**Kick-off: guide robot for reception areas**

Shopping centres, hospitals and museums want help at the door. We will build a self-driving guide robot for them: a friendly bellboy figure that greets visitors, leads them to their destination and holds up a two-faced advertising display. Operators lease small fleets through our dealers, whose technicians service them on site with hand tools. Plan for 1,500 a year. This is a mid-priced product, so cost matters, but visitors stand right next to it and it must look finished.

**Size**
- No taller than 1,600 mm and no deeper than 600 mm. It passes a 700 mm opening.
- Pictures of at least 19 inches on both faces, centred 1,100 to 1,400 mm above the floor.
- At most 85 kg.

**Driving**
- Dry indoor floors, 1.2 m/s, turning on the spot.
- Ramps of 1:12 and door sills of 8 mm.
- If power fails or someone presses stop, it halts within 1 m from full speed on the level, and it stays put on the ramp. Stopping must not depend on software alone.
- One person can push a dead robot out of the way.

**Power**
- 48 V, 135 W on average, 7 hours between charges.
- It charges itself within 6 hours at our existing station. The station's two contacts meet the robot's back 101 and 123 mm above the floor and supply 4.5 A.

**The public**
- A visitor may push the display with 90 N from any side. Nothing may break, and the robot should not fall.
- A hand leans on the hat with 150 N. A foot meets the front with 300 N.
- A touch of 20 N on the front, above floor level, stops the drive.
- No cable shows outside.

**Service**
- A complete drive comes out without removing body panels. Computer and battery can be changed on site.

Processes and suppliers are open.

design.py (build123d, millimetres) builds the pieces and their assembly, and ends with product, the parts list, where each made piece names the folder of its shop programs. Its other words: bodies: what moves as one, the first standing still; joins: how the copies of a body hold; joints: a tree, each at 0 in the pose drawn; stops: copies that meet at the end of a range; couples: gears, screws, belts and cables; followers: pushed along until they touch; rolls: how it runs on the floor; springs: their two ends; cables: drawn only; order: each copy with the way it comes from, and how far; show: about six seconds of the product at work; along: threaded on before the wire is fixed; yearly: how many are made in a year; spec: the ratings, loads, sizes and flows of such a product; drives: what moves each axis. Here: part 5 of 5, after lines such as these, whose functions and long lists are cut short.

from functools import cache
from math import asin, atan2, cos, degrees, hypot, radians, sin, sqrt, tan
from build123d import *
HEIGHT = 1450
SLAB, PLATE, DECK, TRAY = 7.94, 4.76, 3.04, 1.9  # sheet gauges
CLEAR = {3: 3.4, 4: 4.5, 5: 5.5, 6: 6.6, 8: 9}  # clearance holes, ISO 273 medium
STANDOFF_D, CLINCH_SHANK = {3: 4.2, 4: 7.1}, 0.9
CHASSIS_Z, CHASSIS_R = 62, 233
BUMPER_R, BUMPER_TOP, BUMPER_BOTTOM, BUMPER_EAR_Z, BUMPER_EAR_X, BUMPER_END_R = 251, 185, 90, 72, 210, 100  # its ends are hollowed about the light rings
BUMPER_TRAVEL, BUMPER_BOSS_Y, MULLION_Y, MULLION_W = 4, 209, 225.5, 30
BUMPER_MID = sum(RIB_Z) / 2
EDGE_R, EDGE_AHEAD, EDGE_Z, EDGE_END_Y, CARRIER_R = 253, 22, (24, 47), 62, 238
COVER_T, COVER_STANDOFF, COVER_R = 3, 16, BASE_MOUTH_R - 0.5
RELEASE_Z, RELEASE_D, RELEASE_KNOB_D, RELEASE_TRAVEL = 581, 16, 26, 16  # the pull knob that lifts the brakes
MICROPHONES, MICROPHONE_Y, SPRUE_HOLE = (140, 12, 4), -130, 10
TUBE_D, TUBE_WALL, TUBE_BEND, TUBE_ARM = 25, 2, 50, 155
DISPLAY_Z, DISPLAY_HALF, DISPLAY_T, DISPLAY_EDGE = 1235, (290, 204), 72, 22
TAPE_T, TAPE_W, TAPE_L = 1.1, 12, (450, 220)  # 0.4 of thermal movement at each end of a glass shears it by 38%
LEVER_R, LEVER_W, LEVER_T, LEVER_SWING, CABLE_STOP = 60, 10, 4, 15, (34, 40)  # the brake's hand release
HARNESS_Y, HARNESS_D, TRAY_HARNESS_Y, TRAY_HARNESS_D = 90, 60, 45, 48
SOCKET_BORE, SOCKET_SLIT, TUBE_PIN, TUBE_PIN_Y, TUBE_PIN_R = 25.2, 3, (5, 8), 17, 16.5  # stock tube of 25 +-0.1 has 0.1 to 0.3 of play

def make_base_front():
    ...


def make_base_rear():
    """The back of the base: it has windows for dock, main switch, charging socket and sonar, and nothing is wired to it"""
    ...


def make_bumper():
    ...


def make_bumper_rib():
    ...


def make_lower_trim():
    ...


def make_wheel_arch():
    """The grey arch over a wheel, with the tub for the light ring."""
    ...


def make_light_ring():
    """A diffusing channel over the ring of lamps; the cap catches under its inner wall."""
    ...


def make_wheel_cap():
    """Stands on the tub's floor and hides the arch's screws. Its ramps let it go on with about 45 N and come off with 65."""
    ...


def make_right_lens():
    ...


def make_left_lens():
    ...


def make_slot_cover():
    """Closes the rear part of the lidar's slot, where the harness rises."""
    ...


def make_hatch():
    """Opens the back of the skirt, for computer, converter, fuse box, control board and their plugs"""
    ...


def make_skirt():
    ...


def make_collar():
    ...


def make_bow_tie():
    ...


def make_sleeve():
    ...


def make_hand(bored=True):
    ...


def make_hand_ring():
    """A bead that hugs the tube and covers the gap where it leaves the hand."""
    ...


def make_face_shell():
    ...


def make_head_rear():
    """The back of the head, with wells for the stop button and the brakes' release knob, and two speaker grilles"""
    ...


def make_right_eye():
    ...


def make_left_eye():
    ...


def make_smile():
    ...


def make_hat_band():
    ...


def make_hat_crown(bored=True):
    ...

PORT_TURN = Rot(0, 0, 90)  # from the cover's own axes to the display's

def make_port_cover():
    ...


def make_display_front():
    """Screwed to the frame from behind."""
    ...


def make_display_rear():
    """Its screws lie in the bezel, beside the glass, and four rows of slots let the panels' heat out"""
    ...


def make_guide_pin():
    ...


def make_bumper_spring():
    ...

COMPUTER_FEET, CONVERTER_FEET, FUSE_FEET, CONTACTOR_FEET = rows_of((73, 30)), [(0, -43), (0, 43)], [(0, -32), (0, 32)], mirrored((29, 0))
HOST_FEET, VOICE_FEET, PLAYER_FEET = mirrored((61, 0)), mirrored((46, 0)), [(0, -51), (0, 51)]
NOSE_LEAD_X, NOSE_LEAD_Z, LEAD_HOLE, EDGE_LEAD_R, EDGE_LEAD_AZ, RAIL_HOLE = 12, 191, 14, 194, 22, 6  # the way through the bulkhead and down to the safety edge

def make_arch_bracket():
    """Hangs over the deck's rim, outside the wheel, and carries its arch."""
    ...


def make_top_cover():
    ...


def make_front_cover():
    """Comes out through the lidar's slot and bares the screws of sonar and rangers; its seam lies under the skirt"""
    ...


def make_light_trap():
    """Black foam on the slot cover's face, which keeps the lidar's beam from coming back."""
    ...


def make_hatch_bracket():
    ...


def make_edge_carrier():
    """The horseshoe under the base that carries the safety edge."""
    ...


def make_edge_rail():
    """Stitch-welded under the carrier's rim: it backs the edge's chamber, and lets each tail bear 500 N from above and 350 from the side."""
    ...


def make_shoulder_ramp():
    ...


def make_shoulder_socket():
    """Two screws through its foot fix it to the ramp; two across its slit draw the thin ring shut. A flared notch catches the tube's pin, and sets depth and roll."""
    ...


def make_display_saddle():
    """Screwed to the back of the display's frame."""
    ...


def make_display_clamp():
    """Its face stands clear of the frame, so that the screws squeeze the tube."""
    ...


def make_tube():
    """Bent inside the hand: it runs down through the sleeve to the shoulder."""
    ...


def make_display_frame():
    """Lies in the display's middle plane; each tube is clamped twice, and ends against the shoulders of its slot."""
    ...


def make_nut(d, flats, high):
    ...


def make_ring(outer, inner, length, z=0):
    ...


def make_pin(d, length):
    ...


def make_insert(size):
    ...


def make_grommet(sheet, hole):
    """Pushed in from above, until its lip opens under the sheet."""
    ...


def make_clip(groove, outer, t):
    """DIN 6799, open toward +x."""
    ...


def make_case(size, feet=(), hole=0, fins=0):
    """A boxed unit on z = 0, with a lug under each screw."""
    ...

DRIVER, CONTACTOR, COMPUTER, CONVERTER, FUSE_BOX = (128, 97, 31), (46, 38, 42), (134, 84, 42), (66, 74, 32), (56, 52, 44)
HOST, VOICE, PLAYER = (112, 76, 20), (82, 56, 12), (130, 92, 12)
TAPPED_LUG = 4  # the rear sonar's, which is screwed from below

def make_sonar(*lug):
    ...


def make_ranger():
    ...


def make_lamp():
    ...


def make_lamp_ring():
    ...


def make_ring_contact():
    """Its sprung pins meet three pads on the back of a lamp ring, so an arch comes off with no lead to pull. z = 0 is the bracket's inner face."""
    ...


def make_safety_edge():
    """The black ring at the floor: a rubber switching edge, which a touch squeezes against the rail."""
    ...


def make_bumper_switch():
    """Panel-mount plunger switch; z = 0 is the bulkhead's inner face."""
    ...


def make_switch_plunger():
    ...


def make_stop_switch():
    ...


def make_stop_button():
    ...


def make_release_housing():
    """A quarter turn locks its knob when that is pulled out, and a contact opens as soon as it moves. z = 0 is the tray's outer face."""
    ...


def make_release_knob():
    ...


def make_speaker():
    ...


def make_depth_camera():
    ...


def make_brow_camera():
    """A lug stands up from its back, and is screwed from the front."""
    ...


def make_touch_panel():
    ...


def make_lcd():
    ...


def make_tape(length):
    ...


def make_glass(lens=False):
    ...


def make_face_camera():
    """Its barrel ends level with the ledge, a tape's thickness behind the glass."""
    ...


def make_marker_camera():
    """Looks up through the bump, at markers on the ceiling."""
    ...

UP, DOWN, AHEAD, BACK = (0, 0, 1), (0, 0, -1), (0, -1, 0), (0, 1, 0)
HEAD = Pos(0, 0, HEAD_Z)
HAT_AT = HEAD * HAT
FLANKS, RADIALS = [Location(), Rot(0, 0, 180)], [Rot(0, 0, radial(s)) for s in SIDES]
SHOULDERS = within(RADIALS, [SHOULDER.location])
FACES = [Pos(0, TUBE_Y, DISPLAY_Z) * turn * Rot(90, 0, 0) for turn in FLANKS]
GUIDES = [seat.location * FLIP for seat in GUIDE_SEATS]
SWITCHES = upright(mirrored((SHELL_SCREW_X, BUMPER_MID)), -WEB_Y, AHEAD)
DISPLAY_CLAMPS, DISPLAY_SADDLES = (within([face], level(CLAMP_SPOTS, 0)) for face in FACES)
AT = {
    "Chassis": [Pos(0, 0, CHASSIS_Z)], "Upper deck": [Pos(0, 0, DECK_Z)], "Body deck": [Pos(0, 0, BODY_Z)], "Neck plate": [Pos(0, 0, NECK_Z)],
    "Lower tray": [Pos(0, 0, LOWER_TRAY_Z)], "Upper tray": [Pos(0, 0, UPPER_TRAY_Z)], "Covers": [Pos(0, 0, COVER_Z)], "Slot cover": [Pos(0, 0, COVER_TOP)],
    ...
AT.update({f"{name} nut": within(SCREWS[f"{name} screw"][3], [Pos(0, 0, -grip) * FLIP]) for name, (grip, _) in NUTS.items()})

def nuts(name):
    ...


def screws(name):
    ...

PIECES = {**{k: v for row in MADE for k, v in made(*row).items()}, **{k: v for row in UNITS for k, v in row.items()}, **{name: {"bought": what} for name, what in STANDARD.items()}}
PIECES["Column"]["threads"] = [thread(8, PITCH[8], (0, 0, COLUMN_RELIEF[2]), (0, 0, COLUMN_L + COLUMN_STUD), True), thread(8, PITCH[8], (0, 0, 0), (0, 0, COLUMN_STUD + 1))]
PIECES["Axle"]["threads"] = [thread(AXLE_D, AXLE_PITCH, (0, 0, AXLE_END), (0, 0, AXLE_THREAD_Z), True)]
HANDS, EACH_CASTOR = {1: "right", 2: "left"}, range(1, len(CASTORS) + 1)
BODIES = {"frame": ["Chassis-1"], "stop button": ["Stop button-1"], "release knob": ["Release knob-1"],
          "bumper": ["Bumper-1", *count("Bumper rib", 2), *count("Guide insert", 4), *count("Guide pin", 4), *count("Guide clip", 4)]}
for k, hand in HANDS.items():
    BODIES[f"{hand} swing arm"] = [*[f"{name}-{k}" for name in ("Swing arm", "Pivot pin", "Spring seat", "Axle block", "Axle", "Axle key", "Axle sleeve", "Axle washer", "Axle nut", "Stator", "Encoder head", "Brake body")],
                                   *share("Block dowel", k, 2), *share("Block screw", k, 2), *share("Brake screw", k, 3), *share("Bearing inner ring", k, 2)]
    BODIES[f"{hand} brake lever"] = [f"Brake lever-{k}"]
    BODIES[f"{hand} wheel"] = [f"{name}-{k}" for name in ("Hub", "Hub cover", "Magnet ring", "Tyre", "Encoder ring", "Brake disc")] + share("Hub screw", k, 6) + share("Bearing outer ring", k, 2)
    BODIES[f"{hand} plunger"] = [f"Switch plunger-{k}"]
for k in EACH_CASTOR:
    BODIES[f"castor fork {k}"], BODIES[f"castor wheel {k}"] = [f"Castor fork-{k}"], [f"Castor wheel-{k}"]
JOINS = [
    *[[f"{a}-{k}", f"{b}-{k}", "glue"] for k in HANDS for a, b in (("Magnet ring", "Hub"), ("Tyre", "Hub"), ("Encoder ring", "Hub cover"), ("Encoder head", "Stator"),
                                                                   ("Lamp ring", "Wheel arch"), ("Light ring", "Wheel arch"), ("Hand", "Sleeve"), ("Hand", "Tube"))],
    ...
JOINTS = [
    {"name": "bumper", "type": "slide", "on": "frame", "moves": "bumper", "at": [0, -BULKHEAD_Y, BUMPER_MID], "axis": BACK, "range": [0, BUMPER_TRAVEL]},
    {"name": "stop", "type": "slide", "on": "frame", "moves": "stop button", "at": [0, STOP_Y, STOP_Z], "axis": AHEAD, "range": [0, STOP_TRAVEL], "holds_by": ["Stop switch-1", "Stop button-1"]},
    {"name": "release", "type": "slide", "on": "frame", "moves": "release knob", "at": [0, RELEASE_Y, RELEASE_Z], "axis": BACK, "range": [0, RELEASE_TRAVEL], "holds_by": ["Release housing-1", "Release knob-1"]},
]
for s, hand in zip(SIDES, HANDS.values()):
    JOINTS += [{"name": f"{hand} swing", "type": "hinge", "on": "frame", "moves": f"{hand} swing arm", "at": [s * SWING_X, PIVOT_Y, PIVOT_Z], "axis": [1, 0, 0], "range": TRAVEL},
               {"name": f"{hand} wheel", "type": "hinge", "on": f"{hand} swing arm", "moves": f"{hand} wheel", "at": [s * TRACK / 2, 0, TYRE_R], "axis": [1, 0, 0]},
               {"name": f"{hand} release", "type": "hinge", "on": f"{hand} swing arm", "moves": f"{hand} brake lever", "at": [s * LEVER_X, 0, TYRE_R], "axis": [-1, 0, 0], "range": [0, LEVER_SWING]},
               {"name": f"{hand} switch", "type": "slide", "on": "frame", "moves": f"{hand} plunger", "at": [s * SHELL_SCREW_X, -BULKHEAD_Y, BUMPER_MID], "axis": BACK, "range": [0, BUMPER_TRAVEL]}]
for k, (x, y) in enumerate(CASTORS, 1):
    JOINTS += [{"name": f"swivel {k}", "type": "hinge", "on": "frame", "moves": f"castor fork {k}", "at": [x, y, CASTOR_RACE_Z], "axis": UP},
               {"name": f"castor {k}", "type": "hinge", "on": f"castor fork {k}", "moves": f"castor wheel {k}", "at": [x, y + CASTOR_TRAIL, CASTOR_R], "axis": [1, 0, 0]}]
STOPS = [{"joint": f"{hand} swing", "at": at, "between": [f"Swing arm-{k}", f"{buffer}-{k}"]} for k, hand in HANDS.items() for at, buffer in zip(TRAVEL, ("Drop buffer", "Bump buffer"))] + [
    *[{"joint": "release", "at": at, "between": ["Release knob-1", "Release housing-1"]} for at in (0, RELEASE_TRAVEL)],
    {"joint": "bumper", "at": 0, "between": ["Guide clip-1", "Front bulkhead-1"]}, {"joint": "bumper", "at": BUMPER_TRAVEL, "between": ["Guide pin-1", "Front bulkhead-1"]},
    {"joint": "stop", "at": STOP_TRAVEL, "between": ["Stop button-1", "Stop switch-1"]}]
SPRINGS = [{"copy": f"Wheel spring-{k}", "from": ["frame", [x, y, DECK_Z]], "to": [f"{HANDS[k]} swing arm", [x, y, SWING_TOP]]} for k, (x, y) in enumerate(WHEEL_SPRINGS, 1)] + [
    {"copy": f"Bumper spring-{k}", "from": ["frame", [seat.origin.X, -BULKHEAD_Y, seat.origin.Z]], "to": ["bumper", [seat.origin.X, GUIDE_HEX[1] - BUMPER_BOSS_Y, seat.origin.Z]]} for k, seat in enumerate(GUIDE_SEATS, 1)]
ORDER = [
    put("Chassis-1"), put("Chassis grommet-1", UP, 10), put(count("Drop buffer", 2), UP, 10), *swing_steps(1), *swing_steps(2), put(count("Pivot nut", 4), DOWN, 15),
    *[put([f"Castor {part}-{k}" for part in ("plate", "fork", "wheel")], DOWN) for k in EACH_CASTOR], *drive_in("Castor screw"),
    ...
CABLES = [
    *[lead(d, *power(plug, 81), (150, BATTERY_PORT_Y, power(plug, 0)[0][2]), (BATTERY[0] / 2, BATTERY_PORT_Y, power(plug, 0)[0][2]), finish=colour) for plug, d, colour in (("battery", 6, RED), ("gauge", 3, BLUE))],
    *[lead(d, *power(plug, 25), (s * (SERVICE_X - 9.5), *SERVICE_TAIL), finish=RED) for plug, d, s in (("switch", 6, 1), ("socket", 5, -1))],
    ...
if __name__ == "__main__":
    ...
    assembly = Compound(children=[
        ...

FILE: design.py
        FLANKS[0] * make_sonar(),  # Sonar-1
        FLANKS[1] * make_sonar(TAPPED_LUG, 3),  # Rear sonar-1
        *[at * make_ranger() for at in AT["Ranger"]],  # Ranger
        *[at * make_lamp() for at in AT["Lamp"]],  # Lamp
        *[at * make_bumper_switch() for at in SWITCHES],  # Bumper switch
        *[at * make_switch_plunger() for at in SWITCHES],  # Switch plunger
        *[at * make_nut(12, 14, 2.5) for at in AT["Switch nut"]],  # Switch nut
        Location() * make_base_front(),  # Base front-1
        Location() * make_base_rear(),  # Base rear-1
        Location() * make_bumper(),  # Bumper-1
        *[at * make_bumper_rib() for at in AT["Bumper rib"]],  # Bumper rib
        *[at * make_insert(4) for at in AT["Guide insert"]],  # Guide insert
        *[at * make_guide_pin() for at in GUIDES],  # Guide pin
        *[at * make_clip(5, 11, 0.7) for at in AT["Guide clip"]],  # Guide clip
        *[at * make_bumper_spring() for at in AT["Bumper spring"]],  # Bumper spring
        Location() * make_right_lens(),  # Right lens-1
        Location() * make_left_lens(),  # Left lens-1
        *[at * make_lower_trim() for at in FLANKS],  # Lower trim
        *[at * make_arch_bracket() for at in FLANKS],  # Arch bracket
        *[at * make_ring_contact() for at in AT["Ring contact"]],  # Ring contact
        *[at * make_wheel_arch() for at in FLANKS],  # Wheel arch
        *[at * make_lamp_ring() for at in AT["Lamp ring"]],  # Lamp ring
        *[at * make_light_ring() for at in AT["Lamp ring"]],  # Light ring
        *[at * make_wheel_cap() for at in AT["Wheel cap"]],  # Wheel cap
        *[at * make_edge_carrier() for at in AT["Edge carrier"]],  # Edge carrier
        *[at * make_ring(10, 5.3, CHASSIS_Z - EDGE_Z[1]) for at in AT["Carrier spacer"]],  # Carrier spacer
        Location() * make_edge_rail(),  # Edge rail-1
        Location() * make_safety_edge(),  # Safety edge-1
        *[at * make_ring(STANDOFF_D[3], 3, COVER_STANDOFF) for at in AT["Cover standoff"]],  # Cover standoff
        *[at * make_top_cover() for at in AT["Covers"]],  # Top cover
        *[at * make_front_cover() for at in AT["Covers"]],  # Front cover
        *[at * make_slot_cover() for at in AT["Slot cover"]],  # Slot cover
        *[at * make_light_trap() for at in AT["Light trap"]],  # Light trap
        *[at * make_grommet(PLATE, HARNESS_D) for at in AT["Deck grommet"]],  # Deck grommet
        *[at * make_grommet(TRAY, TRAY_HARNESS_D) for at in AT["Tray grommet"]],  # Tray grommet
        *[at * make_grommet(SLAB, LEAD_HOLE) for at in AT["Chassis grommet"]],  # Chassis grommet
        *[at * make_grommet(DECK, LEAD_HOLE) for at in AT["Nose grommet"]],  # Nose grommet
        *[at * make_grommet(DECK, LEAD_HOLE) for at in AT["Carrier grommet"]],  # Carrier grommet
        *[at * make_case(COMPUTER, tuple(COMPUTER_FEET), CLEAR[4], 15) for at in AT["Computer"]],  # Computer
        *[at * make_case(CONVERTER, tuple(CONVERTER_FEET), CLEAR[4], 8) for at in AT["Converter"]],  # Converter
        *[at * make_case(FUSE_BOX, tuple(FUSE_FEET), CLEAR[4]) for at in AT["Fuse box"]],  # Fuse box
        *[at * make_case(HOST, tuple(HOST_FEET), CLEAR[3]) for at in AT["Panel host"]],  # Panel host
        *[at * make_case(VOICE, tuple(VOICE_FEET), CLEAR[3]) for at in AT["Voice board"]],  # Voice board
        *[at * make_shoulder_ramp() for at in RADIALS],  # Shoulder ramp
        *[at * make_shoulder_socket() for at in SHOULDERS],  # Shoulder socket
        *[at * make_tube() for at in AT["Tube"]],  # Tube
        *[at * make_ring(TUBE_D - 2 * TUBE_WALL + 0.4, 12, 10) for at in AT["Tube bush"]],  # Tube bush
        *[at * make_pin(*TUBE_PIN) for at in AT["Tube pin"]],  # Tube pin
        *[at * make_sleeve() for at in AT["Arm"]],  # Sleeve
        *[at * make_hand() for at in AT["Arm"]],  # Hand
        *[at * make_hand_ring() for at in AT["Hand ring"]],  # Hand ring
        Location() * make_skirt(),  # Skirt-1
        *[at * make_hatch_bracket() for at in AT["Hatch bracket"]],  # Hatch bracket
        Location() * make_hatch(),  # Hatch-1
        Location() * make_collar(),  # Collar-1
        Location() * make_bow_tie(),  # Bow tie-1
        *[at * make_depth_camera() for at in AT["Depth camera"]],  # Depth camera
        HEAD * make_face_shell(),  # Face shell-1
        *[at * make_insert(4) for at in AT["Shell insert"]],  # Shell insert
        *[at * make_insert(3) for at in AT["Speaker insert"]],  # Speaker insert
        HEAD * make_right_eye(),  # Right eye-1
        HEAD * make_left_eye(),  # Left eye-1
        HEAD * make_smile(),  # Smile-1
        HEAD * make_head_rear(),  # Head rear-1
        *[at * make_speaker() for at in AT["Speaker"]],  # Speaker
        *[at * make_stop_switch() for at in AT["Stop switch"]],  # Stop switch
        *[at * make_stop_button() for at in AT["Stop switch"]],  # Stop button
        *[at * make_nut(22, 26, 4) for at in AT["Stop nut"]],  # Stop nut
        *[at * make_release_housing() for at in AT["Release"]],  # Release housing
        *[at * make_release_knob() for at in AT["Release"]],  # Release knob
        *[at * make_nut(RELEASE_D, 19, 3) for at in AT["Release nut"]],  # Release nut
        HAT_AT * make_hat_band(),  # Hat band-1
        *[at * make_brow_camera() for at in AT["Brow camera"]],  # Brow camera
        HAT_AT * make_hat_crown(),  # Hat crown-1
        *[at * make_case(MICROPHONES) for at in AT["Microphone bar"]],  # Microphone bar
        *[at * make_touch_panel() for at in AT["Touch panel"]],  # Touch panel
        *[at * make_display_frame() for at in FACES[:1]],  # Display frame
        *[at * make_display_saddle() for at in DISPLAY_SADDLES],  # Display saddle
        *[at * make_display_clamp() for at in DISPLAY_CLAMPS],  # Display clamp
        *[at * make_case(PLAYER, tuple(PLAYER_FEET), CLEAR[3]) for at in AT["Media player"]],  # Media player
        *[at * make_face_camera() for at in AT["Face camera"]],  # Face camera
        *[at * make_marker_camera() for at in FACES[:1]],  # Marker camera
        FACES[0] * make_display_front(),  # Display front-1
        FACES[1] * make_display_rear(),  # Display rear-1
        FACES[0] * PORT_TURN * make_port_cover(),  # Port cover-1
        *[at * make_tape(TAPE_L[0]) for at in AT["Long tape"]],  # Long tape
        *[at * make_tape(TAPE_L[1]) for at in AT["Short tape"]],  # Short tape
        *[at * make_lcd() for at in FACES],  # LCD
        *[at * make_glass(True) for at in AT["Glass"][:1]],  # Front glass
        *[at * make_glass() for at in AT["Glass"][1:]],  # Rear glass
        *screws("Castor screw"),  # Castor screw
        *screws("Brake screw"),  # Brake screw
        *screws("Block screw"),  # Block screw
        *screws("Hub screw"),  # Hub screw
        *screws("Foot screw"),  # Foot screw
        *screws("Deck screw"),  # Deck screw
        *screws("Buffer screw"),  # Buffer screw
        *screws("Post screw"),  # Post screw
        *screws("Body screw"),  # Body screw
        *screws("Bulkhead foot screw"),  # Bulkhead foot screw
        *screws("Bulkhead top screw"),  # Bulkhead top screw
        *screws("Strap screw"),  # Strap screw
        *screws("Panel screw"),  # Panel screw
        *screws("Service bracket screw"),  # Service bracket screw
        *screws("Carrier screw"),  # Carrier screw
        *screws("Driver screw"),  # Driver screw
        *screws("Contactor screw"),  # Contactor screw
        *screws("Dock screw"),  # Dock screw
        *screws("Control screw"),  # Control screw
        *screws("Power screw"),  # Power screw
        *screws("Lamp screw"),  # Lamp screw
        *screws("Sensor screw"),  # Sensor screw
        *screws("Rear sonar screw"),  # Rear sonar screw
        *screws("Lidar screw"),  # Lidar screw
        *screws("Lidar plate screw"),  # Lidar plate screw
        *screws("Cover screw"),  # Cover screw
        *screws("Slot cover screw"),  # Slot cover screw
        *screws("Base front screw"),  # Base front screw
        *screws("Base rear screw"),  # Base rear screw
        *screws("Arch foot screw"),  # Arch foot screw
        *screws("Arch screw"),  # Arch screw
        *screws("Column screw"),  # Column screw
        *screws("Ramp foot screw"),  # Ramp foot screw
        *screws("Unit screw"),  # Unit screw
        *screws("Hatch foot screw"),  # Hatch foot screw
        *screws("Hatch screw"),  # Hatch screw
        *screws("Socket screw"),  # Socket screw
        *screws("Pinch screw"),  # Pinch screw
        *screws("Collar screw"),  # Collar screw
        *screws("Camera screw"),  # Camera screw
        *screws("Camera foot screw"),  # Camera foot screw
        *screws("Host screw"),  # Host screw
        *screws("Voice screw"),  # Voice screw
        *screws("Hat foot screw"),  # Hat foot screw
        *screws("Face screw"),  # Face screw
        *screws("Head rear screw"),  # Head rear screw
        *screws("Speaker screw"),  # Speaker screw
        *screws("Brow screw"),  # Brow screw
        *screws("Crown screw"),  # Crown screw
        *screws("Clamp screw"),  # Clamp screw
        *screws("Saddle screw"),  # Saddle screw
        *screws("Frame screw"),  # Frame screw
        *screws("LCD screw"),  # LCD screw
        *screws("Display front screw"),  # Display front screw
        *screws("Display rear screw"),  # Display rear screw
        *nuts("Bulkhead foot"),  # Bulkhead foot nut
        *nuts("Driver"),  # Driver nut
        *nuts("Service bracket"),  # Service bracket nut
        *nuts("Dock"),  # Dock nut
        *nuts("Arch"),  # Arch nut
        *nuts("Ramp foot"),  # Ramp foot nut
        *nuts("Hatch"),  # Hatch nut
        *nuts("Socket"),  # Socket nut
        *nuts("Pinch"),  # Pinch nut
        *nuts("Collar"),  # Collar nut
        *nuts("Camera foot"),  # Camera foot nut
        *nuts("Host"),  # Host nut
        *nuts("Voice"),  # Voice nut
        *nuts("Hat foot"),  # Hat foot nut
        *nuts("Head rear"),  # Head rear nut
        *nuts("Crown"),  # Crown nut
        *nuts("Brow"),  # Brow nut
        *nuts("Frame"),  # Frame nut
        *nuts("Display rear"),  # Display rear nut
    ])

product = {
    "name": "Guide robot",
    "yearly": 1500,
    "pieces": PIECES,
    "bodies": BODIES,
    "joins": JOINS,
    "joints": JOINTS,
    "stops": STOPS,
    "springs": SPRINGS,
    "couples": [{"follows": f"{hand} release", "drive": "release", "ratio": LEVER_SWING / RELEASE_TRAVEL, "cable": True} for hand in HANDS.values()],
    "followers": [{"joint": f"{hand} switch", "between": [f"Switch plunger-{k}", "Bumper-1"], "toward": -1} for k, hand in HANDS.items()],
    "drives": [{"joint": f"{hand} wheel", "by": [f"Stator-{k}", f"Magnet ring-{k}"], "rated": 6, "peak": 15, "speed": 810, "brake": True} for k, hand in HANDS.items()],
    "rolls": {"along": AHEAD, "wheels": [[f"{hand} wheel", f"Tyre-{k}"] for k, hand in HANDS.items()] + [[f"castor {k}", f"Castor wheel-{k}"] for k in EACH_CASTOR]},
    "cables": CABLES,
    "order": ORDER,
    "show": [
        {"light": True, "seconds": 0.5},
        {"move": {"roll": 900}, "seconds": 2.5},
        {"move": {"bumper": BUMPER_TRAVEL}, "seconds": 0.3},
        {"move": {"bumper": 0, **{f"swivel {k}": 180 for k in EACH_CASTOR}}, "seconds": 0.7},
        {"move": {"roll": 0}, "seconds": 2},
    ],
    "spec": {"size": [2 * DISPLAY_HALF[0], None, HEIGHT], "grams": 70000, "volts": 48, "watts": 135, "run_hours": 7,
             # A push on the display is limited by the robot's giving way; a hand leans on the hat; a foot meets the bumper.
             "loads": [{"on": "Display frame-1", "newtons": 90, "way": BACK}, {"on": "Hat crown-1", "newtons": 150}, {"on": "Bumper-1", "newtons": 300, "way": BACK, "at": [0, -BUMPER_R, BUMPER_MID]}]},
}
